Machine builders keep asking us for a robot arm they can fit into their own packing and assembly cells, next to people and without a fence. I want us to make it: a six-axis collaborative arm that comes with a hand, about 5,000 a year. They'll treat it as a component, so it has to bolt on, plug in and be repairable one joint at a time. We'd sell it at around €20,000 with the hand, so it should leave the works for under €9,000.

It carries 5 kg at the tool face on top of our hand, reaches 850 mm, does 180°/s and a full turn each way on every axis, and comes back to the same spot within ±0.05 mm. Under 30 kg complete, IP54. The customer's cabinet holds the motion controller, gives 48 V at 10 A at most and takes up braking energy; plan on 200 W in normal work. If the power fails, the arm must catch its load and hold it, and a fitter must still be able to move each joint by hand. One electronic fault must never keep it driving. The first job is round plastic cups, 52 mm across, and there's 6 bar air at the table. The arm must feel contact whatever tool it holds, and customers also want a separate force signal from the hand for their own process control. The hand should come off in a few minutes.

The tool face is ISO 9409-1-50-4-M6. Tables take M8 bolts on a 300 mm square; other customers mount the arm straight on a frame with four M8 and two 8 mm dowels on a 132 mm circle. We turn, mill, assemble and test in house. Around us we have foundries, moulders, forges, sheet metal and welding shops, extruders, stampers, rubber and foam converters, heat treaters, coaters and board assemblers.

## Design

## What 5 kg at full stretch asks of each axis

I set 425 mm between shoulder and elbow axes and 392.2 mm between elbow and first wrist axis. The worst case is the arm level with the wrist turned outward. The tool face then lies √(99.7² + 99.6²) = 141 mm from wrist 1 and 958 mm from the shoulder.

Beyond wrist 1 hang the payload, an estimated 2.7 kg of hand and 3 kg of wrist, 10.7 kg in all. Wrist 1 needs an estimated 13.9 Nm. The shoulder needs 10.7 × 9.81 × 0.817 = 86 Nm, plus those 14, plus about 35 for the arm itself: 135 Nm. The elbow needs about 62 Nm.

## Two drive sizes for six axes

Sizing every axis for itself would give the elbow a drive between the others. It would save some mass, but add a third set of twelve made pieces, from housing to drive board. The cost aim decides: three large joints and three small ones, so most joint pieces run at 15,000 a year.

Each joint is a T-shaped housing with its drive along one axis and a side port to its neighbour. The three large housings are identical. Of the small ones only the middle differs, by a longer neck. Joints side by side need one gear bearing each, where a fork would need a second bearing and a wider elbow.

## Gears without play

A planetary gear with 3 arcminutes of play would let the tool face move 958 × 0.00087 = 0.8 mm, far outside ±0.05 mm. So I buy strain wave units, sizes 25 and 14, ratio 101, with crossed roller bearings built in to carry the next link.

The large motor gives 1.75 Nm × 101 × 0.8 = 141 Nm; the gear limits the continuous torque to 140 Nm. The small one gives 0.2 × 101 × 0.8 = 16 Nm, limited to 14 Nm. The controller allows peaks of 150 and 28 Nm. At 180°/s the motors turn at 30 × 101 = 3,030 rpm. One large joint at full torque and speed would take 140 × 3.14/0.8 = 550 W, more than the supply's 480 W, so the arm can't have both at once.

Frameless motors leave the middle open. The hollow shaft is turned from 42CrMo4, then hardened and ground for seal and bearings. Its rear bearing is fixed in a turned 6061 plate; the front one floats in the 7075 output flange. A turned wire tube inside it turns with the output and carries the second encoder ring, so motor and output are read in one plane at the back.

## Catching the load when the power fails

A spring-applied disc brake round the hollow shaft would stop anywhere, but costs more than a stamped steel star and a small solenoid. I take the star. When the power fails, a spring pushes the solenoid's 5 mm pin between its three arms, which catch within 120°/101 = 1.2° of the joint.

A rigid star would send the whole shock into the gear. It is therefore clamped between two friction washers. In the large joint, 2 × 0.3 × 200 N × 16.3 mm × 101 = 200 Nm, or 300 Nm at a friction of 0.45. The small joints slip at 36 to 54 Nm. Both lie above the loads.

## Housings, caps and seams

Milling the housings from solid would waste most of the block 30,000 times a year. They are die cast in A380, with drafted rooms and machining only at seats and ports. The carrier over the brake is die cast too. Caps are moulded in PC-ABS, on a slanted rim that makes room at the side port, with die-cut foam beneath.

Links join by a spigot in a port, with radial screws: twelve M4 on the large couplings. At 300 Nm each takes 300/0.05/12 = 500 N. Axial screws would need an outer flange for their heads. A moulded EPDM band hides the screws, and on the turning seams its lip presses an acetal slide ring against the next housing.

## Tubes between the joints

One long casting per arm would need large dies. Turned 6063 tubes, bonded to turned ends and clocked by pins, need none. Stiffness sizes them: with 80 mm diameter and a 4 mm wall, 5 kg bends the upper tube by about 0.17 mm at the tool face. The forearm tube carries a shorter lever, so 75 mm and 3 mm will do.

A gravity-cast A356 bend turns the elbow's output into the forearm. Its curved inside can't be drawn on straight cores.

The foot is turned and milled from 6061. Its M8 × 25 bolts reach 25 − 1.6 − 14.5 = 8.9 mm into the 10 mm laser-cut plate. One dowel sits in a hole, the other in a slot.

## Feeling and gripping

The tool flange holds a 7075 flexure with four 5 mm beams and strain gauges, so the arm senses contact with any tool. The separate process signal comes from a bought six-axis sensor in the hand, on its own cable.

Two flat jaws would centre a round cup in one direction only. I buy a pneumatic three-jaw gripper with 10 mm travel per jaw and mill fingers with a 26 mm radius. At 6 bar each jaw presses with about 600 N, enough to crush a thumb. So we supply a regulator for the table, locked at 1.3 bar. It brings that to 600 × 1.3/6 = 130 N, under the 140 N that ISO/TS 15066 allows on a finger; if tests show that the jaws stick or lose the cup there, a weaker gripper must replace this one. A manual changer joins the hand to the arm.

## Wires through, air outside

No axis turns endlessly, so slip rings would be wasted money. Four twisted wires run from board to board through the hollow joints. Between a grommet and a clip, 300 or 170 mm of wire takes the twist. AWG16 serves the 10 A part up to the elbow; thinner wires beyond have fuses.

Two 6 mm hoses and the sensor cable run outside in loops held by straps and clips. Through the small joints' 11 mm tubes they would not fit beside the wires.

On each drive board two processors watch each other, and either alone removes the torque and drops the pin.

## Building and servicing

Each joint is built and tested on the bench: motor from the rear, gear from the front, then brake, encoders, wires and board. The arm is then coupled from the foot upward, plugging in the wires at each step. Then the caps are closed, and hand and hoses follow. For service, a joint comes free at its two couplings, each with a band and a ring of screws, once its wires are unplugged and, at the base, the glued hose clip is taken off.

## Check against the brief

- **5 kg at the tool face, on top of the hand:** to be tested. On estimated masses it just holds, with 13.9 of 14 Nm at wrist 1 and 135 of 140 Nm at the shoulder. There is hardly any margin; if the weighed parts come out heavier, hand or wrist must lose mass. Held in the fingers, 5 kg would ask about 22 Nm of wrist 1, which is only a short-time load. At full stretch 15 Nm remain for acceleration, so the arm starts slowly there.
- **850 mm reach:** met; about 920 mm from the base axis with the tool down and the fingertips at mounting height.
- **180°/s:** missed when the shoulder lifts 5 kg at full stretch, which would take 135 × 3.14/0.8 = 530 W of the supply's 480 W, so the controller slows it there. Missed too when it lowers the load there, since the brake needs it held to 30°/s. Otherwise to be tested. Will the buyer accept slower moves at full stretch, up and down?
- **Full turn each way:** missed as a free sweep. Drives and wires allow it, but the upper arm meets the table, and the wrist meets the upper arm before the elbow folds fully. Both places could crush a hand, so the drives stop with 160 mm still free: the 100 mm that ISO 13854 gives a hand, and the 0.12 × 483 = 58 mm that the elbow may sink if the power fails just then. If tests show a deeper sink, the gap must grow. There are no mechanical stops. Long life of the hoses is missed: near the ends of a turn they bend tighter than is good for it, so their loops must grow. How long they must be, and where to hold them clear of the arm, has to be worked out on a test arm. Is this sweep enough for the buyer?
- **±0.05 mm:** to be tested.
- **Under 30 kg:** met by estimate, 26.2 kg.
- **IP54 and 200 W:** to be tested. The sensor's D-sub plug has no seal in the model yet, and the unused M8 tool socket no cap; IP54 needs both. The controller keeps the arm within 48 V and 10 A.
- **Power failure:** holding is met by the brakes, which slip at about 200 and 36 Nm at the least, against loads of about 140 and 22 Nm even with the 5 kg in the fingers; catching at speed is to be tested, at full stretch with a capped speed. Load, hand and wrist bring 10.7 × 0.95² = 9.7 kg m², the links about 2 and the rotor, through the gear, about 2.8. Coming down at 180°/s, the arm would slip on by about 0.5 × 14.5 × 3.14²/(200 − 135) = 1.1 rad, a metre at the tool face. So the drives hold shoulder, elbow and wrist 1 together to 30°/s there, and allow more only as the slip shrinks with the arm drawn in. The cup stays gripped only if the air valve by the table keeps its position and its pressure, so we supply one that stays put without power, with a non-return valve between it and the regulator in case the compressor stops too. Before the pins catch, the tool face may sink up to 0.021 × (958 + 533 + 141) = 34 mm. That fall adds 0.021 × (135 + 62 + 14) = 4.4 J to the 0.5 × 14.5 × 0.52² = 2 J of the capped speed, so the arm then slips on by up to 6.4/(200 − 135) = 0.1 rad, about 95 mm more. What it falls while the pins are still dropping comes on top and is to be tested. Is a sink of some 130 mm small enough for the buyer? A knob frees each joint by hand once its cap is off; the push needed to turn it through the gear is to be tested. A raised arm then drops, so we supply a sling, which has to hold it before a knob is pulled.
- **Single fault:** to be tested, once the effect of each fault has been worked out on paper. Both processors live on one 3.3 V converter, so its failure comes first.
- **Force signals:** both provided; accuracy to be tested.
- **Next to people, without a fence:** not shown. At 180°/s and full stretch the tool face moves at 0.958 × 3.14 = 3 m/s. The speed that keeps a blow within ISO/TS 15066 has to be worked out, set as a limit in the drives before release, and checked by measuring the blow.
- **Hand change:** one locking bolt, two push-in hoses and a plug with two screws; time to be tested.
- **Cups and mountings:** mountings met: ISO tool face, 300 mm square and 132 mm circle. The fingers fit the 52 mm cups; their hold at 1.3 bar is to be tested.
- **Repair by the joint:** met; each joint comes out at its two couplings.
- **Cost:** not costed; the sum against €9,000 has to be made before release. Two joint sizes, shared castings, bonded tubes and the pin brake serve it.

## Short hose loops

The model below still lacks the longer hose loops. They stay open, and must be worked out and drawn before the arm is released.

design.py (build123d, millimetres) builds the pieces and their assembly, and ends with product, the parts list, where each made piece names the folder of its shop programs. Its other words: bodies: what moves as one, the first standing still; joins: how the copies of a body hold; joints: a tree, each at 0 in the pose drawn; couples: gears, screws, belts and cables; springs: their two ends; order: each copy with the way it comes from, and how far; show: about six seconds of the product at work; stands: false if it is held, hung or bolted down; mounted: what a wall, door or bench holds; yearly: how many are made in a year; spec: the ratings, loads, sizes and flows of such a product; drives: what moves each axis; tools: tool points with their payload; unit: two parts of one bought reducer or screw; harnesses: wires and cables with their ends, holds and runs, cut to length. Part 1 of 3:

FILE: design.py
import functools
import math
from types import SimpleNamespace as Sizes

from build123d import *


# ---------------------------------------------------------------- links and pose
SHOULDER_HEIGHT = 162.5
UPPER_ARM = 425
FOREARM = 392.2
SHOULDER_OFFSET = 138
ELBOW_OFFSET = 131
WRIST_1_OFFSET = 126.3
WRIST_2_OFFSET = 99.7
TOOL_OFFSET = 99.6
POSE = Sizes(base=155, shoulder=14, elbow=129.5, wrist_1=25.5, wrist_2=90, wrist_3=-64)

# ---------------------------------------------------------------- fits and fasteners (round sizes are radii, unless named d)
SLIP = 0.015  # off a pilot
SPIGOT_PLAY = 0.04  # off a spigot in a housing's bore
BOND = 0.03  # glue line
PRESS = 0.01
LEAD_IN = 0.5
STOCK = 0.5  # on cast faces that are machined
PITCH = {2: 0.4, 3: 0.5, 4: 0.7, 5: 0.8, 6: 1, 8: 1.25}
CLEAR_D = {2: 2.4, 3: 3.4, 4: 4.5, 5: 5.5, 6: 6.6, 8: 9}
HEAD_D = {2: 3.8, 3: 5.5, 4: 7, 5: 8.5, 6: 10, 8: 13}
COUNTERBORE_D = {3: 6, 4: 8, 5: 9, 6: 11}
WASHER = 1.6
SUNK = 0.15  # a countersunk head under its face
PIN = Sizes(d=3, length=8, proud=3.5, back=3, notch=3.1, long=18)  # clocks a coupling

# Couplings: a spigot in a port, radial screws under a rubber band
LARGE_PORT = Sizes(neck=57, seat=55.5, bore=50, band=11, screws=5.1, m=4, count=12)
FOREARM_PORT = Sizes(neck=50, seat=48.5, bore=43, band=11, screws=5.1, m=4, count=10)
SMALL_PORT = Sizes(neck=37.3, seat=36.3, bore=32.5, band=8, screws=3.8, m=3, count=8)
BAND_PROUD = 0.5
BAND_GRIP = 0.3
BAND_LIP = Sizes(root=-1, tip=0.55)  # presses the slide ring on the next housing
SEAM_GAP = 1.2
SLIDE_RING = 0.9

# ---------------------------------------------------------------- joint modules
# A module's origin is where its axis crosses that of its side port: +z toward the cap, +x toward the port.
LARGE = Sizes(
    name="Large", port=LARGE_PORT, r=58, seam=-62.5, rim=(8, 60), blend=(6, 36), crown=(55, 71),
    bore=54.5, floor=-24, deck=3, sleeve=45.5, deck_screws=49.5,
    # strain wave unit, size 25, with its crossed roller bearing
    gear=55, gear_face=-64, gear_seat=-30, gear_grip=24, gear_screws=51, race=44, brim=3.3,
    spline=42.5, spline_width=10, spline_screws=38.5, mesh=31.5, front_o_ring=(66.5, 1.3), rear_o_ring=(88, 1.5),
    # frameless motor and hollow shaft
    stator=42.5, air_gap=27, stack=(-21.5, -1.5), winding=3.5, rotor_seat=18, seal=(17.5, 21), cam_seat=16, key=(3, 8),
    bearing=(15, 21), brake_seat=14, shaft_bore=11.5, tube=(9.5, 11), tube_bearing=(12.5, 16), nose=-79.5,
    # brake, encoders and board
    clip=Sizes(width=1.5, root=13.3, lug=4.7),  # DIN 471, 28
    facing=20, spring=18.8, star=31.5, star_hub=18.5, brake_at=30.5, code=(17.5, 22), pilot=40, skirt=42.3, posts=41, cap_posts=(15, 5, 15),
    board=45, board_flat=36, cable_way=(33, 26), pad=(0, -29, 34, 14), bundle=2.8)
SMALL = Sizes(
    name="Small", port=SMALL_PORT, r=38, seam=-46.7, rim=(9, 39), blend=(6, 26), crown=(59, 62),
    bore=35.2, floor=-19, deck=-1, sleeve=29.3, deck_screws=31.3,
    # strain wave unit, size 14, with its crossed roller bearing
    gear=35, gear_face=-47, gear_seat=-23.5, gear_grip=15.5, gear_screws=32, race=27, brim=2.5,
    spline=25, spline_width=6, spline_screws=22, mesh=18, front_o_ring=(38, 0.6), rear_o_ring=(55, 1),
    # frameless motor and hollow shaft
    stator=27, air_gap=16.5, stack=(-16, -4.5), winding=2.5, rotor_seat=12, seal=(11, 14), cam_seat=10.5, key=(2, 6),
    bearing=(10, 16), brake_seat=9, shaft_bore=7, tube=(5.5, 6.5), tube_bearing=(7.5, 10.5), nose=-61,
    # brake, encoders and board
    clip=Sizes(width=1.2, root=8.5, lug=3.9),  # DIN 471, 18
    facing=12.5, spring=12.5, star=25, star_hub=13, brake_at=24, code=(11.3, 14.7), pilot=26.3, skirt=28.4, posts=27, cap_posts=(10, 5, 10),
    board=31, board_flat=22, cable_way=(21, 18), pad=(0, -21, 18, 10), bundle=2)
HOUSING_DRAFT = 1.2
RIB_WIDTH = 7
DECK_ANGLES = (30, 150, 210, 330)
POST_ANGLES = (55, 180, 305)
READER_ANGLES = (0, 180)
BRAKE_ANGLE = 120
LEAD_ANGLE = 230  # the encoders' lead passes carrier and board here
REAR_PLATE = 5
BEARING_WIDTH = 7
TUBE_BEARING_WIDTH = 4
SEAL_WIDTH = 4
PRELOAD = 1  # room of the wave washer at the front bearing
SPIRAL_RING = Sizes(thick=0.8, wide=1.9, depth=0.5, play=0.05)
TUBE_SEAT = Sizes(skim=0.2, length=12, screws=3, angles=(112.5, 202.5))  # the wire tube's turned ends and its set screws
# heights above the rear plate
REAR = Sizes(bearing=-3, land=1.5, lip=4, hub=5.3, washer=6, star=7, upper_washer=8.5, spring=9.5, shim=11.5, clip=12.5, code_seat=15, shaft_end=18,
             code_hub=18.5, code=20.5, reader=21, tube_bearing=23, carrier=24, tube_end=27, ceiling=27.5, web=29, top=31, board=36)
STAR = Sizes(arms=3, play=0.1, root=3, tip=1.8, flank=38, sweep=12)
CARRIER = Sizes(draft=1.5, round=1, post=4.5, bulge=10.7, foot=3.3, foot_height=3.5, feet=(80, 165, 285), slot=(13, 6), gate=(12, 4.5))
BOARD = 1.6
PEGS = Sizes(d=1.7, y=18.8, pitch=2.5)  # of the small board's Nano-Fit socket
SHORT_SPACER = 5
SPACER_STUD = 5
# the solenoid, measured from the carrier's top
BRAKE = Sizes(thread=16, pitch=1, length=18, flats=17, head=2, pin=2.5, plunger=3.5, stem=1.2, stroke=3, core=(-13, -5), tip=-21.7, knob=(11, 13.5), slot=9)
BUS_CLIP = Sizes(wall=1, width=6.4, reach=4.5)
CAP = Sizes(wall=2.2, bead=2.3, overhang=0.8, gasket=3, squeezed=2.2, well=3.2, boss=5, washer=0.5)
CAP_RIBS = Sizes(angles=(40, 70, 95, 143, 217, 265, 290, 320), thick=1.4, wide=3.4, play=0.15, deep=3)  # locate a cap in its housing's bore
# a cap's dome, as shares of its radius and of its rise
DOME = [(1, 0), (0.99, 0.2), (0.975, 0.4), (0.95, 0.59), (0.905, 0.76), (0.83, 0.885), (0.72, 0.955), (0.59, 0.983), (0.45, 1)]

SIDE_PORT = SHOULDER_OFFSET + LARGE.seam
WRIST_PORT = WRIST_2_OFFSET + SMALL.seam
LONG_PORT = WRIST_1_OFFSET + SMALL.seam
BEND_PORT = ELBOW_OFFSET + LARGE.seam

# ---------------------------------------------------------------- foot, tubes, tool flange, tool
PLATE = Sizes(side=330, thick=10, corner=6, edge=0.5, bolts=300, dowel_d=7.97)
FOOT = Sizes(r=74.5, height=SHOULDER_HEIGHT + LARGE.seam, skirt=16, inside=54, bolts=66, pocket=8.2, flare=25, pad=14.5,
             socket_z=36, socket_face=64, socket_spot=16, dowel_d=8.03, dowel_depth=9, dowel_slot=10, o_ring=(112, 2))
UPPER_TUBE = Sizes(r=40, wall=4, socket=38.75, lip=36, flare=15.5, end=-8.5)
FOREARM_TUBE = Sizes(r=37.5, wall=3, socket=37.25, lip=32.5, flare=27.5, end=1, collar=3, plug=22, pin=10)
FLANGE_LAND = 3.5
TUBE_SKIM = 0.25  # turned out of the forearm's tube for its plug
BEND_WALLS = (8, 6, 4.8, 4.5, 4.8, 6, 8)
TOOL = Sizes(r=37.5, inside=32, web=(-82, -77), end=-93, pilot=5.5, hub_screws=9.5, posts=26, lead_hole=20,
             socket_z=-66, socket_face=36, socket_flat=14, board=30, board_flat=17)
TOOL_POST_ANGLES = (20, 160, 270)
FLEXURE = Sizes(z=(-89, -83), hub=13.5, rim=21, beam=5, corner=3.2, screws=27, count=8, dowel=(4, 10))
FACE = Sizes(r=31.5, screws=25, recess=15.75, depth=6.2, mouth=4)  # ISO 9409-1-50-4-M6
FACE_SEAL = Sizes(ring=(61.5, 1.5), z=-91, root=30.8, width=2)
DIAGONALS = (45, 135, 225, 315)
SQUARE = (0, 90, 180, 270)
# the tool, measured down from the tool face
CHANGER = Sizes(r=34, split=-22, end=-48, spigot=15, bolt=-13)
SENSOR = Sizes(r=37.7, flange=-54, neck=33.5, body=36, cover=(-76, -56), tool_side=29.5, end=-81, screws=23, thread=14, pilot=12,
               socket=(34, 20), socket_z=-65, panel=(22, 10), panel_angle=256, cover_screws=(43, 103, 223, 283, 343), vent_angle=218)
SENSOR_PLUG = Sizes(width=32, height=17, ears=6, length=21, tail=15, boot=6, screws=12.5, shell=(17, 8.4), depth=6)  # D-sub, nine pins
GRIPPER_PLATE = Sizes(r=52, hub=32, rim=-83.5, end=-90)
GRIPPER = Sizes(r=60, flats=55, seam=-119, end=-146, screws=46, thread=12, pilot=17, stroke=(-1.5, 8.5), air=(194, 226), air_z=-105, air_face=58)
AIR_THREAD = Sizes(d=9.73, pitch=0.907, length=5.5, depth=7.5)  # G1/8
VALVE = Sizes(r=9.5, height=13, outlet=6, reach=21, swivel=(55, 55))
JAW_ANGLES = (270, 30, 150)
GRIPPER_SCREW_ANGLES = [jaw + side for jaw in JAW_ANGLES for side in (-20, 20)]
FINGER = Sizes(top=-147, thick=18, r=52, half_width=25, root=17, screws=(33, 44), bevel=8)
CUP = Sizes(r=26, length=85)
STRAP = Sizes(width=12, thick=2, eye=7, slant=0.25)
HOSE_CLIP = Sizes(foot=14, eye=11, wall=1.5, width=8)

# ---------------------------------------------------------------- frames
ALONG_X = Rot(0, 90, 0)
FLIP = Rot(180, 0, 0)
ON_TABLE = Pos(0, 0, 13.4)  # the plate's bolts reach this far into the table's slots
ON_PLATE = ON_TABLE * Pos(0, 0, PLATE.thick)
BASE = ON_PLATE * Pos(0, 0, SHOULDER_HEIGHT) * Rot(0, 0, POSE.base)
SHOULDER = BASE * Pos(SHOULDER_OFFSET, 0, 0) * ALONG_X * Rot(0, 0, 180 + POSE.shoulder)
ELBOW = SHOULDER * Pos(UPPER_ARM, 0, 0) * Rot(0, 0, 180)
BEND = ELBOW * Pos(0, 0, -ELBOW_OFFSET) * Rot(0, 0, 180 - POSE.elbow)
WRIST_1 = BEND * Pos(FOREARM, 0, 0) * Rot(0, 180, 0)
WRIST_2 = WRIST_1 * Pos(0, 0, -WRIST_1_OFFSET) * Rot(0, 0, 180 - POSE.wrist_1) * Rot(0, -90, 0)
WRIST_3 = WRIST_2 * Pos(0, 0, -WRIST_2_OFFSET) * Rot(0, 0, POSE.wrist_2) * Rot(0, -90, 0)
TOOL_FLANGE = WRIST_3 * Rot(0, 0, POSE.wrist_3)
TOOL_FACE = TOOL_FLANGE * Pos(0, 0, -TOOL_OFFSET)


def up(z):
    return Pos(0, 0, z)


def side_port(x):
    """A port's frame: on its face, +z out of it, +x toward its notch."""
    return Pos(x, 0, 0) * ALONG_X


def polar(r, angle):
    return r * math.cos(math.radians(angle)), r * math.sin(math.radians(angle))


def spaced(count, shift=0.0):
    return [360 * (k + shift) / count for k in range(count)]


def circle_of(r, angles, z=0.0, turn=Location()):
    return [Pos(*polar(r, a), z) * turn for a in angles]


def radial(r, angle, z):
    """A place on a round wall, +z outward."""
    return Rot(0, 0, angle) * Pos(r, 0, z) * ALONG_X


def coupling_places(port, r):
    return [radial(r, a, -port.screws) for a in spaced(port.count, 0.5)]


def front(s):
    return s.seam + SEAM_GAP


def rear(s, height=0.0):
    return s.deck + REAR_PLATE + height


def lean(depth, angle):
    return depth * math.tan(math.radians(angle))


# ---------------------------------------------------------------- sketches and features
def chamfered(profile):
    """The corners of a profile of (r, z) or (r, z, chamfer)."""
    corners = []
    for k, (r, z, *size) in enumerate(profile):
        for other in (profile[k - 1], profile[(k + 1) % len(profile)]) if size else ():
            share = size[0] / math.dist((r, z), other[:2])
            corners.append((r + (other[0] - r) * share, z + (other[1] - z) * share))
        if not size:
            corners.append((r, z))
    return corners


def section(profile):
    """A half section, to be revolved about z."""
    with BuildSketch(Plane((0, 0, 0), x_dir=(-1, 0, 0), z_dir=(0, 1, 0))) as sketch:
        with BuildLine():
            Polyline(*chamfered(profile), close=True)
        make_face()
    return sketch.sketch


def sleeve(inner, outer, low, high):
    return [(inner, low), (outer, low), (outer, high), (inner, high)]


def turned(profile):
    with BuildPart() as part:
        revolve(section(profile), Axis.Z)
    return part.part


HANGING = (Align.CENTER, Align.CENTER, Align.MAX)
STANDING = (Align.CENTER, Align.CENTER, Align.MIN)


def drill(places, d, depth):
    with Locations(*[place * up(0.1) for place in places]):
        Cylinder(d / 2, depth + 0.1, align=HANGING, mode=Mode.SUBTRACT)


def tap_blind(places, m, depth):
    drill(places, m, depth)
    drill(places, m - PITCH[m], depth + 2 * PITCH[m])


def counterbore(places, m, head_depth, depth):
    drill(places, COUNTERBORE_D[m], head_depth)
    drill(places, CLEAR_D[m], depth)


def countersink_d(m):
    return 2.24 * m + 2 * SUNK


def chamfer_mouths(places, r):
    with Locations(*[place * up(0.1) for place in places]):
        Cone(1, r + 0.1, r - 0.9, align=HANGING, mode=Mode.SUBTRACT)


def countersink(places, m, depth):
    drill(places, CLEAR_D[m], depth)
    chamfer_mouths(places, countersink_d(m) / 2)


def port_holes(port, frame):
    """Countersunk holes round a port, and the notch for the clocking pin."""
    countersink([frame * p for p in coupling_places(port, port.seat)], port.m, port.seat - port.bore + 1)
    with Locations(frame * Pos((port.seat + port.bore) / 2, 0, 0)):
        Box(port.seat - port.bore + 1, PIN.notch, PIN.back + 2, align=HANGING, mode=Mode.SUBTRACT)


def spigot_holes(port, frame, wall=None, pin=PIN.length):
    """Threads round a spigot, through its wall or blind, and the seat of the clocking pin."""
    places = [frame * p for p in coupling_places(port, port.bore)]
    if wall:
        drill(places, port.m, wall + 0.5)
    else:
        tap_blind(places, port.m, 2 * port.m)
    drill([frame * radial(port.bore, 0, -PIN.back)], PIN.d - 2 * PRESS, pin - PIN.proud + 1)


def port_rim(port, z):
    return [(port.seat, z - port.band), (port.seat, z, 0.2), (port.bore, z, LEAD_IN), (port.bore, z - port.band - 1)]


def spigot(port, z):
    return [(port.bore - SPIGOT_PLAY, z - port.band, LEAD_IN), (port.bore - SPIGOT_PLAY, z)]


def machine_port(port, frame):
    """Faces and bores a cast port, and cuts the band's seat."""
    with Locations(frame):
        add(turned([(0, 2), (port.neck + 0.4, 2), (port.neck + 0.4, -port.band), *port_rim(port, 0), (0, -port.band - 1)]), mode=Mode.SUBTRACT)


def slanted(s, heights, lift=0.0):
    """The plane that stands at the two heights over a housing's far side and its port side."""
    low, high = heights
    return Plane((0, 0, (low + high) / 2 + lift), x_dir=(2 * s.r, 0, high - low), z_dir=(low - high, 0, 2 * s.r))


def oval(plane, r):
    """Where a round of radius r about z meets a slanted plane."""
    with BuildSketch(plane) as sketch:
        Ellipse(r / plane.z_dir.Z, r, rotation=180)
    return sketch.sketch


# ---------------------------------------------------------------- housings
def blend_sections(s):
    """Sections of the fillet between barrel and neck: tight in the crotch, wide on the flanks, fading out under the rim."""
    faces = []
    for angle in range(105, 436, 10):
        ball = s.blend[0] + (s.blend[1] - s.blend[0]) * polar(1, angle)[0] ** 4
        sunk = 0.06 + 4 * max(0, (abs(angle - 270) - 120) / 45) ** 3
        y, z = polar(s.port.neck + ball - sunk, angle)
        centre = Vector(math.sqrt((s.r + ball - sunk) ** 2 - y * y), y, z)
        off_barrel, off_neck = Vector(centre.X, y, 0).normalized(), Vector(0, y, z).normalized()
        between = (off_barrel + off_neck).normalized()
        a, middle, b = (centre - way * ball for way in (off_barrel, between, off_neck))
        root = centre - between * (ball / between.dot(off_barrel) + 2)
        faces.append(Face(Wire([Edge.make_three_point_arc(a, middle, b), Edge.make_line(b, root), Edge.make_line(root, a)])))
    return faces


def housing_skin(s, port):
    """The outside as cast: barrel, neck and blend, cut off at the cap's rim."""
    step = port - s.port.band
    with BuildPart() as skin:
        revolve(section(sleeve(0, s.r, front(s) - STOCK, s.r + 15)), Axis.Z)
        with Locations(ALONG_X):
            add(turned([(0, 0), (s.port.neck, 0), (s.port.neck, step + STOCK), (s.port.seat + STOCK, step + 1), (s.port.seat + STOCK, port + STOCK), (0, port + STOCK)]))
        loft(blend_sections(s))
        split(bisect_by=slanted(s, s.rim), keep=Keep.BOTTOM)
    return skin.part


def room_wall(s):
    """The drafted wall of the motor's room, from its floor to above the rim."""
    top = s.rim[1] + 2
    return [(s.bore - 0.3 - lean(top - s.floor, HOUSING_DRAFT), s.floor), (s.bore - 0.3, top), (0, top)]


def gear_room(s):
    low, high = front(s) - STOCK - 1, s.gear_seat - STOCK
    return turned([(0, low), (s.gear - 0.3, low), (s.gear - 0.3 - lean(high - low, 2), high, 1), (s.seal[0] + 1, high, 0.5), (s.seal[0] + 0.5, s.floor), (0, s.floor)])


def motor_room(s):
    """The room under the cap, less the stator's sleeve and the four ribs that carry the rear plate."""
    top, dish = s.deck + STOCK, s.gear_seat + 3.5
    taper = lean(top - s.floor, 2)
    with BuildPart() as room:
        revolve(section([(0, s.floor), (s.seal[1] + 1, s.floor), (s.seal[1] + 5, dish), (s.stator - 1.7, dish, 0.8), (s.stator - 1.3, s.stack[0]),
                         (s.stator - 0.4, top), (s.sleeve, top), (s.sleeve + taper, s.floor, 0.8), *room_wall(s)]), Axis.Z)
        with BuildSketch(Plane.XY.offset(s.floor)):
            for angle in DECK_ANGLES:
                with Locations(polar(s.stator + 12, angle)):
                    Rectangle(22, RIB_WIDTH + 2 * taper, rotation=angle)
        extrude(amount=top - s.floor, taper=2, mode=Mode.SUBTRACT)
    return room.part


def port_room(s, port):
    """The room in the neck; it ends on the gear's barrel, and opens a window to the motor's room."""
    mouth = s.port.bore - 0.3
    with BuildPart() as room:
        with Locations(ALONG_X):
            add(turned([(0, 0), (mouth - lean(port, HOUSING_DRAFT), 0), (mouth, port + STOCK + 1), (0, port + STOCK + 1)]))
        revolve(section([(0, s.seam), (s.r, s.seam), (s.r, s.floor - 0.5), *room_wall(s)]), Axis.Z, mode=Mode.SUBTRACT)
    return room.part


def gear_screw_places(s, z):
    return circle_of(s.gear_screws, spaced(s.port.count, 0.5), z, FLIP)


def housing(s, port):
    face, seal_floor = front(s), s.gear_seat + SEAL_WIDTH - 1
    with BuildPart() as part:
        add(housing_skin(s, port))
        for room in (gear_room(s), motor_room(s), port_room(s, port)):
            add(room, mode=Mode.SUBTRACT)
        # seats of the gear and the shaft seal
        revolve(section([(0, face - 2), (s.r + 0.2, face - 2), (s.r + 0.2, face), (s.gear, face, LEAD_IN), (s.gear, s.gear_seat), (s.seal[1], s.gear_seat, LEAD_IN),
                         (s.seal[1], seal_floor), (s.seal[0] + 1.5, seal_floor), (s.seal[0] + 1.5, s.floor + 1), (0, s.floor + 1)]), Axis.Z, mode=Mode.SUBTRACT)
        # seats of the stator and the rear plate
        revolve(section([(0, s.stack[0]), (s.stator, s.stack[0]), (s.stator, s.deck, LEAD_IN), (s.bore, s.deck), (s.bore, s.r + 15), (0, s.r + 15)]), Axis.Z, mode=Mode.SUBTRACT)
        machine_port(s.port, side_port(port))
        port_holes(s.port, side_port(port))
        tap_blind(gear_screw_places(s, s.gear_seat), s.port.m, s.floor - s.gear_seat + 2 * PITCH[s.port.m])
        tap_blind(circle_of(s.deck_screws, DECK_ANGLES, s.deck), 3, 8)
    return part.part


def make_large_housing():
    return housing(LARGE, SIDE_PORT)


def make_small_housing():
    return housing(SMALL, WRIST_PORT)


def make_long_neck_housing():
    return housing(SMALL, LONG_PORT)


# ---------------------------------------------------------------- caps, bands and rings
def dome_sections(s, r, foot, drop):
    """Ovals from the rim, lifted by foot, to the crown, lowered by drop."""
    rise = lambda share: [(a + foot) * (1 - share) + (b - drop) * share for a, b in zip(s.rim, s.crown)]
    return [oval(slanted(s, rise(share)), r * width) for width, share in DOME]


def cap_seats(s):
    """Where the three cap screws' heads bear."""
    return [Pos(*polar(s.posts, a), rear(s, REAR.board + BOARD + post + CAP.wall)) for a, post in zip(POST_ANGLES, s.cap_posts)]


def cap_skin(s):
    bead = s.r + CAP.overhang
    with BuildPart() as skin:
        loft([oval(slanted(s, s.rim, CAP.squeezed + lift), r) for lift, r in ((0, bead), (CAP.bead - 1, bead - 0.05), (CAP.bead + 1, bead - 2.2))], ruled=True)
        loft(dome_sections(s, s.r - 0.2, CAP.squeezed + 1, 0))
        with Locations(*cap_seats(s)):
            Cone(CAP.well, CAP.well + 1, 15, align=STANDING, mode=Mode.SUBTRACT)
    return skin.part


def rib_foot(s, angle):
    """The outer corner of a locating rib's free end, inside the housing's bore."""
    low, high = s.rim
    rim = (low + high) / 2 + (high - low) * polar(s.bore, angle)[0] / (2 * s.r)
    return Rot(0, 0, angle) * Pos(s.bore - CAP_RIBS.play, 0, rim - CAP_RIBS.deep)


def cap_rib():
    """From its foot up through the dome, and out through the wall."""
    with BuildPart() as rib:
        for z in (0, 70):
            with BuildSketch(Plane.XY.offset(z)):
                Rectangle(2 * CAP_RIBS.wide + 2 * lean(z, 0.6), CAP_RIBS.thick + 2 * lean(z, 0.6))
        loft()
    return rib.part


def cap_tongues(s):
    """The ribs' ends under the rim, with their lead-ins."""
    tongues = []
    for angle in CAP_RIBS.angles:
        foot = rib_foot(s, angle)
        r, z = s.bore - CAP_RIBS.play, foot.position.Z
        with BuildPart() as tongue:
            add(foot * cap_rib())
            revolve(section([(0, z - 1), (r - 1, z - 1), (r, z + 0.8), (r + lean(10, 0.6), z + 10.8), (0, z + 10.8)]), Axis.Z, mode=Mode.INTERSECT)
            split(bisect_by=slanted(s, s.rim, CAP.squeezed), keep=Keep.BOTTOM)
        tongues.append(tongue.part)
    return tongues


def cap_room(s):
    with BuildPart() as room:
        loft(dome_sections(s, s.r - 0.2 - CAP.wall, CAP.squeezed - 0.5, CAP.wall))
        split(bisect_by=slanted(s, s.rim, CAP.squeezed), keep=Keep.TOP)
        with Locations(*[seat * up(-CAP.wall) for seat in cap_seats(s)]):
            Cone(CAP.boss, CAP.boss + 1, 15, align=STANDING, mode=Mode.SUBTRACT)
        add([rib_foot(s, angle) * cap_rib() for angle in CAP_RIBS.angles], mode=Mode.SUBTRACT)
    return room.part


def cap(s):
    with BuildPart() as part:
        add(cap_skin(s))
        add(cap_room(s), mode=Mode.SUBTRACT)
        add(cap_tongues(s))
        drill(cap_seats(s), CLEAR_D[3], CAP.wall)
    return part.part


def make_large_cap():
    return cap(LARGE)


def make_small_cap():
    return cap(SMALL)


def gasket_ovals(s):
    """Half axes of a cap gasket's outside and inside."""
    return [(r / slanted(s, s.rim).z_dir.Z, r) for r in (s.r, s.bore)]


def cap_gasket(s):
    outer, inner = gasket_ovals(s)
    with BuildPart() as part:
        with BuildSketch():
            Ellipse(*outer)
            Ellipse(*inner, mode=Mode.SUBTRACT)
        extrude(amount=CAP.gasket)
    return part.part


def make_large_cap_gasket():
    return cap_gasket(LARGE)


def make_small_cap_gasket():
    return cap_gasket(SMALL)


def band_profile(port):
    """A flat ring with a sealing lip on its edge, drawn unsqueezed."""
    inner, outer = port.seat - BAND_GRIP, port.neck + BAND_PROUD
    return [(inner, -port.band), (outer, -port.band, 0.4), (outer, 0), (outer - 0.2, BAND_LIP.tip), (outer - 0.9, BAND_LIP.tip), (outer - 1.3, BAND_LIP.root), (inner, BAND_LIP.root)]


def make_large_band():
    return turned(band_profile(LARGE_PORT))


def make_forearm_band():
    return turned(band_profile(FOREARM_PORT))


def make_small_band():
    return turned(band_profile(SMALL_PORT))


def slide_ring_profile(s):
    return sleeve(s.gear - 0.4, s.r - 0.1, 0, SLIDE_RING)


def make_large_slide_ring():
    return turned(slide_ring_profile(LARGE))


def make_small_slide_ring():
    return turned(slide_ring_profile(SMALL))


# ---------------------------------------------------------------- inside a joint: made pieces
def output_flange_profile(s):
    top, end, pocket = s.seam + 2.5, s.seam - s.port.band, s.gear_face - BEARING_WIDTH - PRELOAD
    outer, bore = s.bearing[1], s.tube[1] - TUBE_SEAT.skim + SLIP
    return [(bore, s.nose, 0.3), (outer + 2, s.nose, 1), (outer + 2, end), *spigot(s.port, s.seam), (s.gear - 0.5, s.seam), (s.gear - 0.5, top, 0.3),
            (s.spline, top, LEAD_IN), (s.spline, s.gear_face), (outer, s.gear_face, LEAD_IN), (outer, pocket), (bore, pocket, LEAD_IN)]


def tube_screw_places(s, r):
    return [radial(r, a, s.nose + TUBE_SEAT.screws) for a in TUBE_SEAT.angles]


def nose_wall(s):
    """The mouths of the set screws' threads, and their length."""
    return tube_screw_places(s, s.bearing[1] + 2), s.bearing[1] + 2.5 - s.tube[1]


def bus_clip_place(s):
    """On the flange's face, opposite the clocking pin; +x points to the axis."""
    return Pos(3.6 - s.port.bore, 0, s.seam - s.port.band) * FLIP


def flange_screw_places(s, z):
    return circle_of(s.spline_screws, spaced(s.port.count), z, FLIP)


def output_flange(s):
    with BuildPart() as part:
        revolve(section(output_flange_profile(s)), Axis.Z)
        counterbore(flange_screw_places(s, s.seam - s.port.band), s.port.m, s.port.m + 0.3, s.port.band)
        spigot_holes(s.port, up(s.seam))
        mouths, length = nose_wall(s)
        drill(mouths, 3, length)
        tap_blind([bus_clip_place(s)], 3, 6)
    return part.part


def make_large_output_flange():
    return output_flange(LARGE)


def make_small_output_flange():
    return output_flange(SMALL)


def wire_tube_profile(s):
    """One turned end sits in the output flange, the other in the hub of the output's code ring."""
    (bore, r), start, hub, end = s.tube, s.nose + TUBE_SEAT.length, rear(s, REAR.code_hub), rear(s, REAR.tube_end)
    seat = r - TUBE_SEAT.skim
    return [(bore, s.nose, 0.3), (seat, s.nose, 0.25), (seat, start), (r, start + 1), (r, hub - 1), (seat, hub), (seat, end, 0.25), (bore, end, 0.3)]


def make_large_wire_tube():
    return turned(wire_tube_profile(LARGE))


def make_small_wire_tube():
    return turned(wire_tube_profile(SMALL))


def motor_shaft_profile(s):
    """From the front: bearing, wave generator, seal land, rotor and its collar, bearing, brake, encoder ring."""
    start, journal = s.gear_face - BEARING_WIDTH + 0.5, s.bearing[0] + PRESS / 2
    steps = [(journal, s.gear_face), (s.cam_seat + PRESS, s.gear_face + s.spline_width + 1), (s.seal[0], s.floor + 1), (s.rotor_seat, s.stack[1] + 0.5),
             (s.rotor_seat + 1, rear(s, REAR.bearing - 1)), (s.bearing[0] + 1.5, rear(s, REAR.bearing)), (journal, rear(s, REAR.washer)),
             (s.brake_seat, rear(s, REAR.code_seat)), (s.brake_seat - 0.5, rear(s, REAR.shaft_end))]
    radii = [0, *(r for r, _ in steps), 0]
    profile = [(s.shaft_bore, start, 0.3)]
    for before, (r, end), after in zip(radii, steps, radii[2:]):
        profile += [(r, start, 0.2) if r > before else (r, start), (r, end, 0.2) if r > after else (r, end)]
        start = end
    return [*profile, (s.shaft_bore, start, 0.3)]


def shaft_grooves(s):
    """Root radius and both flanks of the grooves for the fixed bearing's ring and the brake's circlip."""
    return [(s.bearing[0] - SPIRAL_RING.depth, rear(s, REAR.lip), rear(s, REAR.lip + SPIRAL_RING.thick + SPIRAL_RING.play)),
            (s.clip.root, rear(s, REAR.clip - 0.1), rear(s, REAR.clip + s.clip.width))]


def shaft_flat(s):
    """From the axis to the flat that drives the friction washers and takes the code ring's set screw."""
    return s.brake_seat - 0.9


def key_seat(s):
    """The floor of the wave generator's keyseat (DIN 6885)."""
    return radial(s.cam_seat - 0.6 * s.key[0], 0, s.gear_face + (s.spline_width + 1) / 2)


def key(s):
    width, length = s.key
    with BuildPart() as part:
        with BuildSketch():
            SlotOverall(length, width)
        extrude(amount=width)
    return part.part


def motor_shaft(s):
    with BuildPart() as part:
        revolve(section(motor_shaft_profile(s)), Axis.Z)
        for root, low, high in shaft_grooves(s):
            revolve(section(sleeve(root, root + 1, low, high)), Axis.Z, mode=Mode.SUBTRACT)
        with Locations((shaft_flat(s) + 2, 0, rear(s, REAR.washer))):
            Box(4, s.r, REAR.shaft_end, align=STANDING, mode=Mode.SUBTRACT)
        with Locations(key_seat(s)):
            add(key(s), mode=Mode.SUBTRACT)
    return part.part


def make_large_motor_shaft():
    return motor_shaft(LARGE)


def make_small_motor_shaft():
    return motor_shaft(SMALL)


def rear_plate_profile(s):
    """The fixed bearing's seat and lip, and the land that centres the carrier."""
    outer, pilot, land = s.bearing[1], s.pilot - SLIP, rear(s, REAR.land)
    return [(outer, s.deck, 0.3), (s.bore - SPIGOT_PLAY, s.deck, LEAD_IN), (s.bore - SPIGOT_PLAY, rear(s), 0.3), (pilot, rear(s)), (pilot, land, 0.3),
            (outer + 3, land), (outer + 2.5, rear(s, REAR.hub), 0.3), (outer - 2, rear(s, REAR.hub)), (outer - 2, rear(s, REAR.lip)), (outer, rear(s, REAR.lip))]


def plate_groove(s):
    return s.bearing[1] + SPIRAL_RING.depth, rear(s, REAR.bearing - SPIRAL_RING.thick - SPIRAL_RING.play), rear(s, REAR.bearing)


def carrier_feet(s, z):
    return circle_of(s.skirt + 3.2, CARRIER.feet, z)


def rear_plate(s):
    (root, width), (groove, low, high) = s.cable_way, plate_groove(s)
    with BuildPart() as part:
        revolve(section(rear_plate_profile(s)), Axis.Z)
        revolve(section(sleeve(0, groove, low, high)), Axis.Z, mode=Mode.SUBTRACT)
        with BuildSketch(Plane.XY.offset(s.deck)):
            with Locations((root + 20, 0)):
                RectangleRounded(40, width, 6)
        extrude(amount=REAR_PLATE + REAR.land, mode=Mode.SUBTRACT)
        drill(circle_of(s.deck_screws, DECK_ANGLES, rear(s)), CLEAR_D[3], REAR_PLATE)
        drill(carrier_feet(s, rear(s)), 3, REAR_PLATE)
    return part.part


def make_large_rear_plate():
    return rear_plate(LARGE)


def make_small_rear_plate():
    return rear_plate(SMALL)


def star_corners(s):
    """Light tapered arms, which spring when the pin strikes them, as (x, y, radius)."""
    (c, sine), half = polar(1, STAR.flank), 180 / STAR.arms
    foot = (s.star_hub - STAR.root * sine) / c
    arm = [(foot, -STAR.root, STAR.sweep), (s.star, -STAR.tip, 0.8), (s.star, STAR.tip, 0.8), (foot, STAR.root, STAR.sweep),
           (*polar(s.star_hub / polar(1, half - STAR.flank)[0], half), s.star_hub)]
    return [(*polar(math.hypot(x, y), a + math.degrees(math.atan2(y, x))), r) for a in spaced(STAR.arms, 0.5) for x, y, r in arm]


def rounded_outline(corners):
    with BuildSketch() as sketch:
        Polygon(*[(x, y) for x, y, _ in corners], align=None)
        for x, y, r in corners:
            fillet(sketch.vertices().sort_by_distance((x, y, 0))[0], r)
    return sketch.sketch


def brake_star(s):
    with BuildPart() as part:
        extrude(rounded_outline(star_corners(s)), REAR.upper_washer - REAR.star)
        Hole(s.brake_seat + STAR.play)
    return part.part


def make_large_brake_star():
    return brake_star(LARGE)


def make_small_brake_star():
    return brake_star(SMALL)


def reader_screw_places(s, z):
    return circle_of(s.code[1] + 4.5, READER_ANGLES, z)


def brake_place(s):
    return Rot(0, 0, BRAKE_ANGLE) * Pos(s.brake_at, 0, REAR.top)


def lead_place(s, z):
    return Rot(0, 0, LEAD_ANGLE) * Pos(s.code[1] + 5.5, 0, z)


def drafted(places, r, low, high, angle=CARRIER.draft, mode=Mode.ADD):
    """Cones from low to high, of radius r at low."""
    with Locations(*[Pos(p.position.X, p.position.Y, low) for p in places]):
        Cone(r, r - lean(high - low, angle), high - low, align=STANDING, mode=mode)


def carrier_skin(s):
    """A cup with three feet, three columns for the board, and a bulge for the solenoid."""
    with BuildPart() as skin:
        drafted([up(0)], s.skirt, -STOCK, REAR.top)
        fillet(skin.edges().sort_by(Axis.Z)[-1], 2 * CARRIER.round)
        drafted(circle_of(s.posts, POST_ANGLES), CARRIER.post, -STOCK, REAR.top)
        drafted([brake_place(s)], CARRIER.bulge, -STOCK, REAR.top)
        with BuildSketch(Plane.XY.offset(-STOCK)):
            for angle in CARRIER.feet:
                with Locations(polar(s.skirt, angle)):
                    SlotCenterToCenter(6.4, 2 * CARRIER.foot, rotation=angle)
        extrude(amount=CARRIER.foot_height + STOCK, taper=3)
    return skin.part


def lead_gate(s):
    """The window in the carrier's skirt for the motor's leads."""
    width, height = CARRIER.gate
    with BuildPart() as gate:
        with BuildSketch(Pos(s.pilot, 0, -STOCK)):
            Rectangle(8, width)
        extrude(amount=height + STOCK, taper=5)
    return gate.part


def carrier_room(s):
    """The cup's inside, less the bosses of bearing, reader and solenoid, with the cored holes and the gate for the motor's leads."""
    boss = REAR.carrier - STOCK
    with BuildPart() as room:
        drafted([up(0)], s.pilot - 0.3, -STOCK, REAR.ceiling)
        fillet(room.edges().sort_by(Axis.Z)[-1], CARRIER.round)
        drafted([brake_place(s)], BRAKE.thread / 2 + 0.9, -STOCK, REAR.ceiling)
        drafted([up(0)], s.tube_bearing[1] + 5.5, boss, REAR.top, -5, Mode.SUBTRACT)
        drafted([brake_place(s)], CARRIER.bulge, boss, REAR.top, -5, Mode.SUBTRACT)
        drafted(circle_of(s.posts, POST_ANGLES), CARRIER.post - 1, boss - 2, REAR.top, -5, Mode.SUBTRACT)
        with BuildSketch(Plane.XY.offset(boss)):
            Rectangle(2 * s.skirt, 6, rotation=READER_ANGLES[0])
        extrude(amount=REAR.top - boss, taper=-5, mode=Mode.SUBTRACT)
        drafted([up(0)], s.tube_bearing[1] - 0.4, boss, REAR.web, 5)
        drafted([up(0)], s.tube[0] + 0.6, REAR.web, REAR.top, 3)
        drafted([brake_place(s)], BRAKE.thread / 2 - 0.8, boss, REAR.top, 3)
        with BuildSketch(lead_place(s, boss)):
            SlotOverall(*CARRIER.slot, rotation=90)
        extrude(amount=REAR.top - boss, taper=3)
        add(lead_gate(s))
    return room.part


def carrier(s):
    """It guards the brake star, and carries the encoders' bearing and reader, the solenoid and the board."""
    with BuildPart() as part:
        add(carrier_skin(s))
        add(carrier_room(s), mode=Mode.SUBTRACT)
        # foot and pilot, the reader's face and the bearing's seat
        revolve(section([(0, -1), (s.r, -1), (s.r, 0), (s.pilot, 0), (s.pilot, REAR.land + 0.5), (0, REAR.land + 0.5)]), Axis.Z, mode=Mode.SUBTRACT)
        revolve(section([(0, REAR.tube_bearing), (s.code[1] + 8, REAR.tube_bearing), (s.code[1] + 8, REAR.carrier), (s.tube_bearing[1], REAR.carrier, 0.3),
                         (s.tube_bearing[1], REAR.tube_end), (0, REAR.tube_end)]), Axis.Z, mode=Mode.SUBTRACT)
        drill(carrier_feet(s, CARRIER.foot_height), CLEAR_D[3], CARRIER.foot_height)
        drill(reader_screw_places(s, REAR.top), CLEAR_D[2], REAR.top - REAR.carrier)
        drill([brake_place(s)], BRAKE.thread, REAR.top - REAR.carrier + 1)
        tap_blind(circle_of(s.posts, POST_ANGLES, REAR.top), 3, SPACER_STUD + 1)
    return part.part


def make_large_carrier():
    return carrier(LARGE)


def make_small_carrier():
    return carrier(SMALL)


def drive_board(s):
    with BuildPart() as part:
        with BuildSketch():
            Circle(s.board)
            with Locations((s.board_flat + s.board, 0)):
                Rectangle(2 * s.board, 2 * s.board, mode=Mode.SUBTRACT)
            with Locations(polar(s.board, LEAD_ANGLE)):
                Circle(3.5, mode=Mode.SUBTRACT)
            with Locations(polar(s.board, BRAKE_ANGLE)):  # for the brake's knob and leads
                SlotCenterToCenter(2 * (s.board - s.brake_at), BRAKE.slot, rotation=BRAKE_ANGLE, mode=Mode.SUBTRACT)
            Circle(s.tube[0] + 0.5, mode=Mode.SUBTRACT)
        extrude(amount=BOARD)
        drill(circle_of(s.posts, POST_ANGLES, BOARD), 3.2, BOARD)
        if s is SMALL:
            drill([Pos(side * PEGS.pitch / 2, PEGS.y, BOARD) for side in (-1, 1)], PEGS.d, BOARD)
    return part.part


def make_large_drive_board():
    return drive_board(LARGE)


def make_small_drive_board():
    return drive_board(SMALL)


# ---------------------------------------------------------------- inside a joint: bought units
def o_ring(bore_d, cord):
    with BuildPart() as part:
        Torus((bore_d + cord) / 2, cord / 2)
    return part.part


def o_ring_room(size):
    """Inner and outer radius and depth of a face groove that squeezes the ring by a fifth."""
    bore_d, cord = size
    return bore_d / 2 - 0.2 * cord, bore_d / 2 + 1.2 * cord, 0.8 * cord


def o_ring_groove(size, z, way):
    inner, outer, depth = o_ring_room(size)
    return section(sleeve(inner, outer, z, z + way * depth))


def flexspline(s):
    """The hat: toothed sleeve, diaphragm and brim."""
    brim, web = s.gear_seat - s.brim, s.gear_seat - 1.5
    with BuildPart() as part:
        revolve(section([(s.mesh - 0.6, s.gear_face + 1), (s.mesh, s.gear_face + 1), (s.mesh, web - 0.5), (s.race - 1.5, web - 0.5), (s.race - 1.5, brim),
                         (s.gear - SLIP, brim), (s.gear - SLIP, s.gear_seat, LEAD_IN), (s.race - 1.5, s.gear_seat), (s.race - 1.5, web), (s.mesh - 0.6, web)]), Axis.Z)
        revolve(o_ring_groove(s.rear_o_ring, s.gear_seat, -1), Axis.Z, mode=Mode.SUBTRACT)
        drill(gear_screw_places(s, brim), CLEAR_D[s.port.m], s.brim)
    return part.part


def circular_spline(s):
    with BuildPart() as part:
        revolve(section(sleeve(s.mesh + 0.2, s.spline - SLIP, s.gear_face, s.gear_face + s.spline_width)), Axis.Z)
        revolve(o_ring_groove(s.front_o_ring, s.gear_face, 1), Axis.Z, mode=Mode.SUBTRACT)
        revolve(o_ring_groove(s.front_o_ring, s.gear_face + s.spline_width, -1), Axis.Z, mode=Mode.SUBTRACT)
        drill(flange_screw_places(s, s.gear_face), CLEAR_D[s.port.m], s.spline_width)
    return part.part


def wave_generator(s):
    """The cam with its thin ball bearing; its keyed hub stands between the shaft's shoulder and the front bearing."""
    low, high, race = s.gear_face + 1, s.gear_face + s.spline_width + 1, s.mesh - 0.7
    with BuildPart() as part:
        revolve(section(sleeve(s.cam_seat, race, low, high)), Axis.Z)
        for z in (low, high - 1):
            revolve(section(sleeve(0.8 * race, race - 1, z, z + 1)), Axis.Z, mode=Mode.SUBTRACT)
        revolve(section(sleeve(s.cam_seat, s.bearing[0] + 1.8, s.gear_face, low)), Axis.Z)
        with Locations(key_seat(s)):
            Box(2 * s.spline_width, s.key[0] + 0.02, s.key[0] + 0.2, align=STANDING, mode=Mode.SUBTRACT)
    return part.part


def raceway(s, r):
    """The vee of the crossed rollers, from the front back."""
    middle, size = s.gear_seat - (s.gear_grip + s.brim) / 2, s.port.m - 1
    return [(r, middle - size), (r + size, middle), (r, middle + size)]


def output_bearing_outer(s):
    low, high = s.gear_seat - s.gear_grip, s.gear_seat - s.brim
    with BuildPart() as part:
        revolve(section([(s.gear - SLIP, high), (s.gear - SLIP, low), (s.race + 0.3, low), *raceway(s, s.race + 0.3), (s.race + 0.3, high)]), Axis.Z)
        drill(gear_screw_places(s, low), CLEAR_D[s.port.m], s.gear_grip)
    return part.part


def output_bearing_inner(s):
    """Its collar centres the circular spline."""
    low, high = s.gear_face + s.spline_width, s.gear_seat - s.brim - 1
    with BuildPart() as part:
        revolve(section([(s.mesh + 0.7, high), (s.mesh + 0.7, low), (s.spline - PRESS, low), (s.spline - PRESS, low - 2.5, 0.3), (s.race + 0.25, low - 2.5),
                         *raceway(s, s.race + 0.25), (s.race + 0.25, high)]), Axis.Z)
        drill(flange_screw_places(s, low), s.port.m, 3 * s.port.m)
    return part.part


def stator(s):
    """Eighteen teeth, each with its coil."""
    low, high = s.stack
    depth = s.stator - s.air_gap - 3.5
    with BuildPart() as part:
        revolve(section(sleeve(s.air_gap, s.stator - BOND, low, high)), Axis.Z)
        with BuildSketch(Plane.XY.offset(low - s.winding)):
            with PolarLocations(s.air_gap + 1 + depth / 2, 18):
                Rectangle(depth, s.air_gap / 3)
        extrude(amount=high - low + 2 * s.winding)
        with BuildSketch(Plane.XY.offset(low)):
            with PolarLocations(s.air_gap, 18, start_angle=10):
                Rectangle(1.6, 1.5)
        extrude(amount=high - low, mode=Mode.SUBTRACT)
    return part.part


def rotor(s):
    """Sixteen magnets on a yoke."""
    low, high = s.stack[0] - 0.5, s.stack[1] + 0.5
    with BuildPart() as part:
        revolve(section(sleeve(s.rotor_seat + BOND, s.air_gap - 0.5, low, high)), Axis.Z)
        with BuildSketch(Plane.XY.offset(low)):
            with PolarLocations(s.air_gap - 0.5, 16):
                Rectangle(4, 1)
        extrude(amount=high - low, mode=Mode.SUBTRACT)
    return part.part


def ball_track(r, width):
    return [(r, 0.33 * width), (r - 0.1 * width, 0.42 * width), (r - 0.1 * width, 0.58 * width), (r, 0.67 * width)]


def bearing_inner(radii, width):
    bore, outer = radii
    land = bore + 0.3 * (outer - bore)
    return turned([(bore, width), (bore, 0), (land, 0), *ball_track(land, width), (land, width)])


def bearing_outer(radii, width):
    """The outer ring, with the balls and both seals."""
    bore, outer = radii
    inner, land = bore + 0.3 * (outer - bore) + 0.03, outer - (outer - bore) / 3
    return turned([(land, width - 0.3), (land, width), (outer, width, 0.2), (outer, 0, 0.2), (land, 0), (land, 0.3),
                   (inner, 0.3), *ball_track(inner, width), (inner, width - 0.3)])


def spiral_ring(inner):
    """A retaining ring without lugs; its two turns are drawn as one"""
    return turned(sleeve(inner, inner + SPIRAL_RING.wide, 0, SPIRAL_RING.thick))


def shaft_seal(s):
    lip, outer = s.seal
    return turned([(lip, 0.5), (lip + 1, 0.5), (lip + 1.5, 2.8), (outer - 1, 2.8), (outer - 1, 0), (outer, 0), (outer, SEAL_WIDTH, 0.3), (lip + 0.8, SEAL_WIDTH), (lip, 1.5)])


def circlip(s):
    root, lug = s.clip.root, s.clip.lug
    with BuildPart() as part:
        with BuildSketch():
            Circle(root + 0.65 * lug)
            with Locations(*[(root + lug / 2 - 0.4, side * (lug / 2 + 0.6)) for side in (-1, 1)]):
                Circle(lug / 2)
                Circle(1, mode=Mode.SUBTRACT)
            Circle(root, mode=Mode.SUBTRACT)
            with Locations((s.brake_seat, 0)):
                Rectangle(10, 2, mode=Mode.SUBTRACT)
        extrude(amount=s.clip.width)
    return part.part


def friction_washer(s):
    """Steel with a friction facing toward the star; the shaft's flat drives it."""
    with BuildPart() as part:
        with BuildSketch() as bore:
            Circle(s.brake_seat + 0.05)
            with Locations((shaft_flat(s) + 2.05, 0)):
                Rectangle(4, s.r, mode=Mode.SUBTRACT)
        Cylinder(s.facing, REAR.star - REAR.washer, align=STANDING)
        extrude(bore.sketch, REAR.star - REAR.washer, mode=Mode.SUBTRACT)
    return part.part


def code_screw_place(r):
    return radial(r, 0, (REAR.code_seat + REAR.shaft_end) / 2)


def motor_code_ring(s):
    """On its hub, which a set screw holds on the shaft."""
    bore, track = s.brake_seat - 0.5 + SLIP, s.code[0] + 0.6
    with BuildPart() as part:
        revolve(section([(bore, REAR.code_seat), (s.code[1], REAR.code_seat), (s.code[1], REAR.code), (track, REAR.code), (track, REAR.shaft_end), (bore, REAR.shaft_end)]), Axis.Z)
        drill([code_screw_place(s.code[1])], 2, s.code[1] - shaft_flat(s))
    return part.part


def output_code_ring(s):
    """On its hub, which runs in a bearing of its own."""
    bore, journal = s.tube[1] - TUBE_SEAT.skim + SLIP, s.tube_bearing[0] + PRESS / 2
    return turned([(bore, REAR.code_hub), (s.code[0], REAR.code_hub), (s.code[0], REAR.code), (journal + 0.7, REAR.code), (journal + 0.7, REAR.tube_bearing),
                   (journal, REAR.tube_bearing), (journal, REAR.tube_end, 0.3), (bore, REAR.tube_end)])


def encoder_reader(s):
    """Two read heads on one ring, with two ears and a tab for the lead. Its recess centres it on the bearing, which it holds in the carrier."""
    with BuildPart() as part:
        with BuildSketch(Plane.XY.offset(REAR.reader)):
            Circle(s.code[1])
            SlotCenterToCenter(2 * (s.code[1] + 4.5), 6, rotation=READER_ANGLES[0])
            with Locations(polar(s.code[1] + 2, LEAD_ANGLE)):
                Rectangle(10, 10, rotation=LEAD_ANGLE)
            Circle(s.tube_bearing[1] - 1.5, mode=Mode.SUBTRACT)
        extrude(amount=REAR.carrier - REAR.reader)
        drill([up(REAR.carrier)], 2 * (s.tube_bearing[1] + SLIP), REAR.carrier - REAR.tube_bearing)
        drill(reader_screw_places(s, REAR.carrier), 2, 3)
    return part.part


def make_brake_solenoid():
    """A threaded can that hangs from z = 0 by its hexagon."""
    floor, core, bore, stem = BRAKE.core[0] - BRAKE.stroke, BRAKE.core[1], BRAKE.plunger + 0.03, BRAKE.stem + 0.05
    with BuildPart() as part:
        with BuildSketch():
            RegularPolygon(BRAKE.flats / 2, 6, major_radius=False, rotation=30)
        extrude(amount=BRAKE.head)
        revolve(section([(0, 0), (0, -BRAKE.length), (BRAKE.thread / 2, -BRAKE.length, LEAD_IN), (BRAKE.thread / 2, 0)]), Axis.Z)
        revolve(section([(0, -BRAKE.length), (BRAKE.pin + 0.3, -BRAKE.length), (BRAKE.pin + 0.3, floor), (bore, floor), (bore, core), (2, core), (2, 0), (stem, 0),
                         (stem, BRAKE.head), (0, BRAKE.head)]), Axis.Z, mode=Mode.SUBTRACT)
    return part.part


def make_brake_pin():
    """Pin, plunger, stem and the knob that frees the brake by hand; drawn released, as with the power on."""
    (low, high), (neck, top) = BRAKE.core, BRAKE.knob
    return turned([(0, BRAKE.tip), (BRAKE.pin, BRAKE.tip, 0.3), (BRAKE.pin, low), (BRAKE.plunger, low), (BRAKE.plunger, high), (BRAKE.stem, high),
                   (BRAKE.stem, neck), (3, neck, 0.3), (3, top, 0.5), (0, top)])


def bus_grommet(s):
    """Slit; it grips the bus on the joint's axis, clear of the wire tube and the board."""
    hole, bore = s.tube[0] + 0.6, s.bundle - 0.1
    return turned([(bore, REAR.web - 1.2, 0.6), (hole + 1, REAR.web - 1.2, 0.6), (hole + 1, REAR.web), (hole, REAR.web), (hole, REAR.top),
                   (hole + 1.5, REAR.top), (hole + 1.5, REAR.top + 1.2, 0.4), (bore, REAR.top + 1.2, 0.6)])


def bus_clip_eye(s):
    """+z along the wires."""
    return Pos(BUS_CLIP.reach + s.bundle, 0, s.bundle + BUS_CLIP.wall) * Rot(90, 0, 0)


def bus_clip(s):
    """A P-clip, about its screw."""
    with BuildPart() as part:
        with BuildSketch():
            Circle(BUS_CLIP.width / 2)
            Rectangle(BUS_CLIP.reach + s.bundle, BUS_CLIP.width, align=(Align.MIN, Align.CENTER))
            Circle(1.6, mode=Mode.SUBTRACT)
        extrude(amount=BUS_CLIP.wall)
        with Locations(bus_clip_eye(s)):
            Cylinder(s.bundle + BUS_CLIP.wall, BUS_CLIP.width)
            Cylinder(s.bundle, BUS_CLIP.width, mode=Mode.SUBTRACT)
    return part.part


def thermal_pad(s):
    with BuildPart() as part:
        Box(*s.pad[2:], SHORT_SPACER + 1, align=STANDING)
    return part.part


def spacer_socket(length):
    """Depth of a spacer's female thread."""
    return min(length - 1, 7)


def spacer(length):
    with BuildPart() as part:
        with BuildSketch():
            RegularPolygon(2.5, 6, major_radius=False)
        extrude(amount=length)
        Cylinder(1.5, SPACER_STUD, align=HANGING)
        drill([up(length)], 3, spacer_socket(length))
    return part.part


# ---------------------------------------------------------------- plate, foot, tubes and elbow bend
def plate_bolt_places(z):
    return circle_of(PLATE.bolts / math.sqrt(2), DIAGONALS, z)

def foot_dowel_places(z, turn=Location()):
    return circle_of(FOOT.bolts, (0, 180), z, turn)


def make_mounting_plate():
    with BuildPart() as part:
        with BuildSketch():
            RectangleRounded(PLATE.side, PLATE.side, PLATE.corner)
        extrude(amount=PLATE.thick)
        chamfer(part.edges().filter_by(Plane.XY), PLATE.edge)
        drill(plate_bolt_places(PLATE.thick), CLEAR_D[8], PLATE.thick)
        drill(circle_of(FOOT.bolts, DIAGONALS, PLATE.thick), 8, PLATE.thick)
        drill(foot_dowel_places(PLATE.thick), PLATE.dowel_d, PLATE.thick)
    return part.part


def foot_profile():
    port, top = LARGE_PORT, FOOT.height
    return [(FOOT.inside, 0, LEAD_IN), (FOOT.r, 0, LEAD_IN), (FOOT.r, FOOT.skirt), (port.neck + BAND_PROUD, top - port.band), *port_rim(port, top), (FOOT.inside, top - 40)]


BASE_SOCKET = radial(FOOT.socket_face, 90, FOOT.socket_z)


def bolt_pocket():
    """A vee with a round root about the bolt."""
    x, y = polar(20, FOOT.flare)
    with BuildSketch(Plane.XY.offset(FOOT.pad)) as sketch:
        Polygon((FOOT.bolts, 0), (FOOT.bolts + x, -y), (FOOT.bolts + x, y), align=None)
        offset(amount=FOOT.pocket)
    return sketch.sketch


def make_foot():
    with BuildPart() as part:
        revolve(section(foot_profile()), Axis.Z)
        revolve(o_ring_groove(FOOT.o_ring, 0, 1), Axis.Z, mode=Mode.SUBTRACT)
        for angle in DIAGONALS:
            extrude(Rot(0, 0, angle) * bolt_pocket(), FOOT.height, mode=Mode.SUBTRACT)
        drill(circle_of(FOOT.bolts, DIAGONALS, FOOT.pad), CLEAR_D[8], FOOT.pad)
        hole, slot = foot_dowel_places(0, FLIP)  # one dowel places the foot, the other only turns it
        drill([hole], FOOT.dowel_d, FOOT.dowel_depth)
        with BuildSketch(slot):
            SlotOverall(FOOT.dowel_slot, FOOT.dowel_d)
        extrude(amount=-FOOT.dowel_depth, mode=Mode.SUBTRACT)
        drill([BASE_SOCKET * up(15)], 2 * FOOT.socket_spot, 15)
        drill([BASE_SOCKET], 20, 15)  # M20 x 1.5
        port_holes(LARGE_PORT, up(FOOT.height))
    return part.part


def tube_flange_profile(port, tube):
    """A spigot and a cone, round the socket in which the tube is bonded."""
    rim = port.neck + BAND_PROUD
    return [(tube.lip, -port.band, LEAD_IN), *spigot(port, 0), (rim, 0, 0.3), (rim, FLANGE_LAND), (tube.r + 1, tube.flare), (tube.socket, tube.flare, 0.3),
            (tube.socket, tube.end), (tube.lip, tube.end)]


def make_upper_arm_flange():
    """Its long clocking pin goes on into the tube."""
    with BuildPart() as part:
        revolve(section(tube_flange_profile(LARGE_PORT, UPPER_TUBE)), Axis.Z)
        spigot_holes(LARGE_PORT, up(0), pin=PIN.long)
    return part.part


# Two pins clock the forearm's tube: one stands in the flange, in a notch of the tube, and one goes through the tube into the plug.
ROOT_PIN = Pos(1.7 - FOREARM_TUBE.socket, 0, FOREARM_TUBE.end)
ROOT_NOTCH = Sizes(width=PIN.d + 0.05, depth=PIN.proud + 2)
TIP_PIN = radial(FOREARM_TUBE.r, 0, FOREARM_TUBE.collar + FOREARM_TUBE.pin)


def make_forearm_flange():
    with BuildPart() as part:
        revolve(section(tube_flange_profile(FOREARM_PORT, FOREARM_TUBE)), Axis.Z)
        spigot_holes(FOREARM_PORT, up(0), FOREARM_PORT.bore - FOREARM_TUBE.lip)
        drill([ROOT_PIN], PIN.d - 2 * PRESS, PIN.length - PIN.proud + 1)
    return part.part


PLUG_BORE = 27


def forearm_plug_profile():
    tube, fit = FOREARM_TUBE, FOREARM_TUBE.r - FOREARM_TUBE.wall + TUBE_SKIM - BOND
    end = tube.collar + tube.plug
    return [(PLUG_BORE, -SMALL_PORT.band, LEAD_IN), *spigot(SMALL_PORT, 0), (tube.r, 0, 0.3), (tube.r, tube.collar), (fit, tube.collar), (fit, end, LEAD_IN),
            (fit - 2.5, end), (PLUG_BORE, tube.collar)]


def make_forearm_plug():
    with BuildPart() as part:
        revolve(section(forearm_plug_profile()), Axis.Z)
        spigot_holes(SMALL_PORT, up(0), SMALL_PORT.bore - PLUG_BORE)
        drill([TIP_PIN], PIN.d - 2 * PRESS, FOREARM_TUBE.r - PLUG_BORE)
    return part.part


UPPER_TUBE_LENGTH = UPPER_ARM - 2 * (SIDE_PORT + UPPER_TUBE.end)
FOREARM_TUBE_LENGTH = FOREARM - BEND_PORT - FOREARM_TUBE.end - WRIST_PORT - FOREARM_TUBE.collar


def tube_end(tube):
    fit, length = tube.socket - BOND, tube.flare - tube.end + 0.2
    return [(tube.r - tube.wall, 0, 0.3), (fit, 0, LEAD_IN), (fit, length), (tube.r, length + 0.3)]


def upper_arm_tube_profile():
    return tube_end(UPPER_TUBE) + [(r, UPPER_TUBE_LENGTH - z, *size) for r, z, *size in reversed(tube_end(UPPER_TUBE))]


def forearm_tube_profile():
    tube, end = FOREARM_TUBE, FOREARM_TUBE_LENGTH
    bore = tube.r - tube.wall
    return tube_end(tube) + [(tube.r, end, 0.3), (bore + TUBE_SKIM, end, LEAD_IN), (bore + TUBE_SKIM, end - tube.plug - 1), (bore, end - tube.plug - 2)]


UPPER_TUBE_PINS = [radial(UPPER_TUBE.socket, 0, z) for z in (-PIN.back - UPPER_TUBE.end, UPPER_TUBE_LENGTH + PIN.back + UPPER_TUBE.end)]
FOREARM_TUBE_PIN = radial(FOREARM_TUBE.r, 180, FOREARM_TUBE_LENGTH - FOREARM_TUBE.pin)
FOREARM_TUBE_NOTCH = radial(FOREARM_TUBE.r, 180, 0)


def make_upper_arm_tube():
    with BuildPart() as part:
        revolve(section(upper_arm_tube_profile()), Axis.Z)
        drill(UPPER_TUBE_PINS, PIN.d + 2 * SLIP, UPPER_TUBE.wall)
    return part.part


def make_forearm_tube():
    with BuildPart() as part:
        revolve(section(forearm_tube_profile()), Axis.Z)
        drill([FOREARM_TUBE_PIN], PIN.d + 2 * SLIP, FOREARM_TUBE.wall + 1)
        with BuildSketch(FOREARM_TUBE_NOTCH):
            RectangleRounded(2 * ROOT_NOTCH.depth, ROOT_NOTCH.width, 1.25)
        extrude(amount=-FOREARM_TUBE.wall - 1, mode=Mode.SUBTRACT)
    return part.part


BEND_RADIUS = BEND_PORT - LARGE_PORT.band + STOCK
BEND_PORTS = ((LARGE_PORT, up(BEND_PORT) * Rot(0, 0, 180)), (FOREARM_PORT, side_port(BEND_PORT)))


def bend_section(share):
    """The plane and the outside radius of the bend, a share of the way from the elbow to the forearm."""
    c, s = polar(1, 90 * share)
    return (Plane((BEND_RADIUS * (1 - c), 0, BEND_RADIUS * (1 - s)), x_dir=(c, 0, s), z_dir=(s, 0, -c)),
            LARGE_PORT.neck + (FOREARM_PORT.neck - LARGE_PORT.neck) * share * share * (3 - 2 * share))
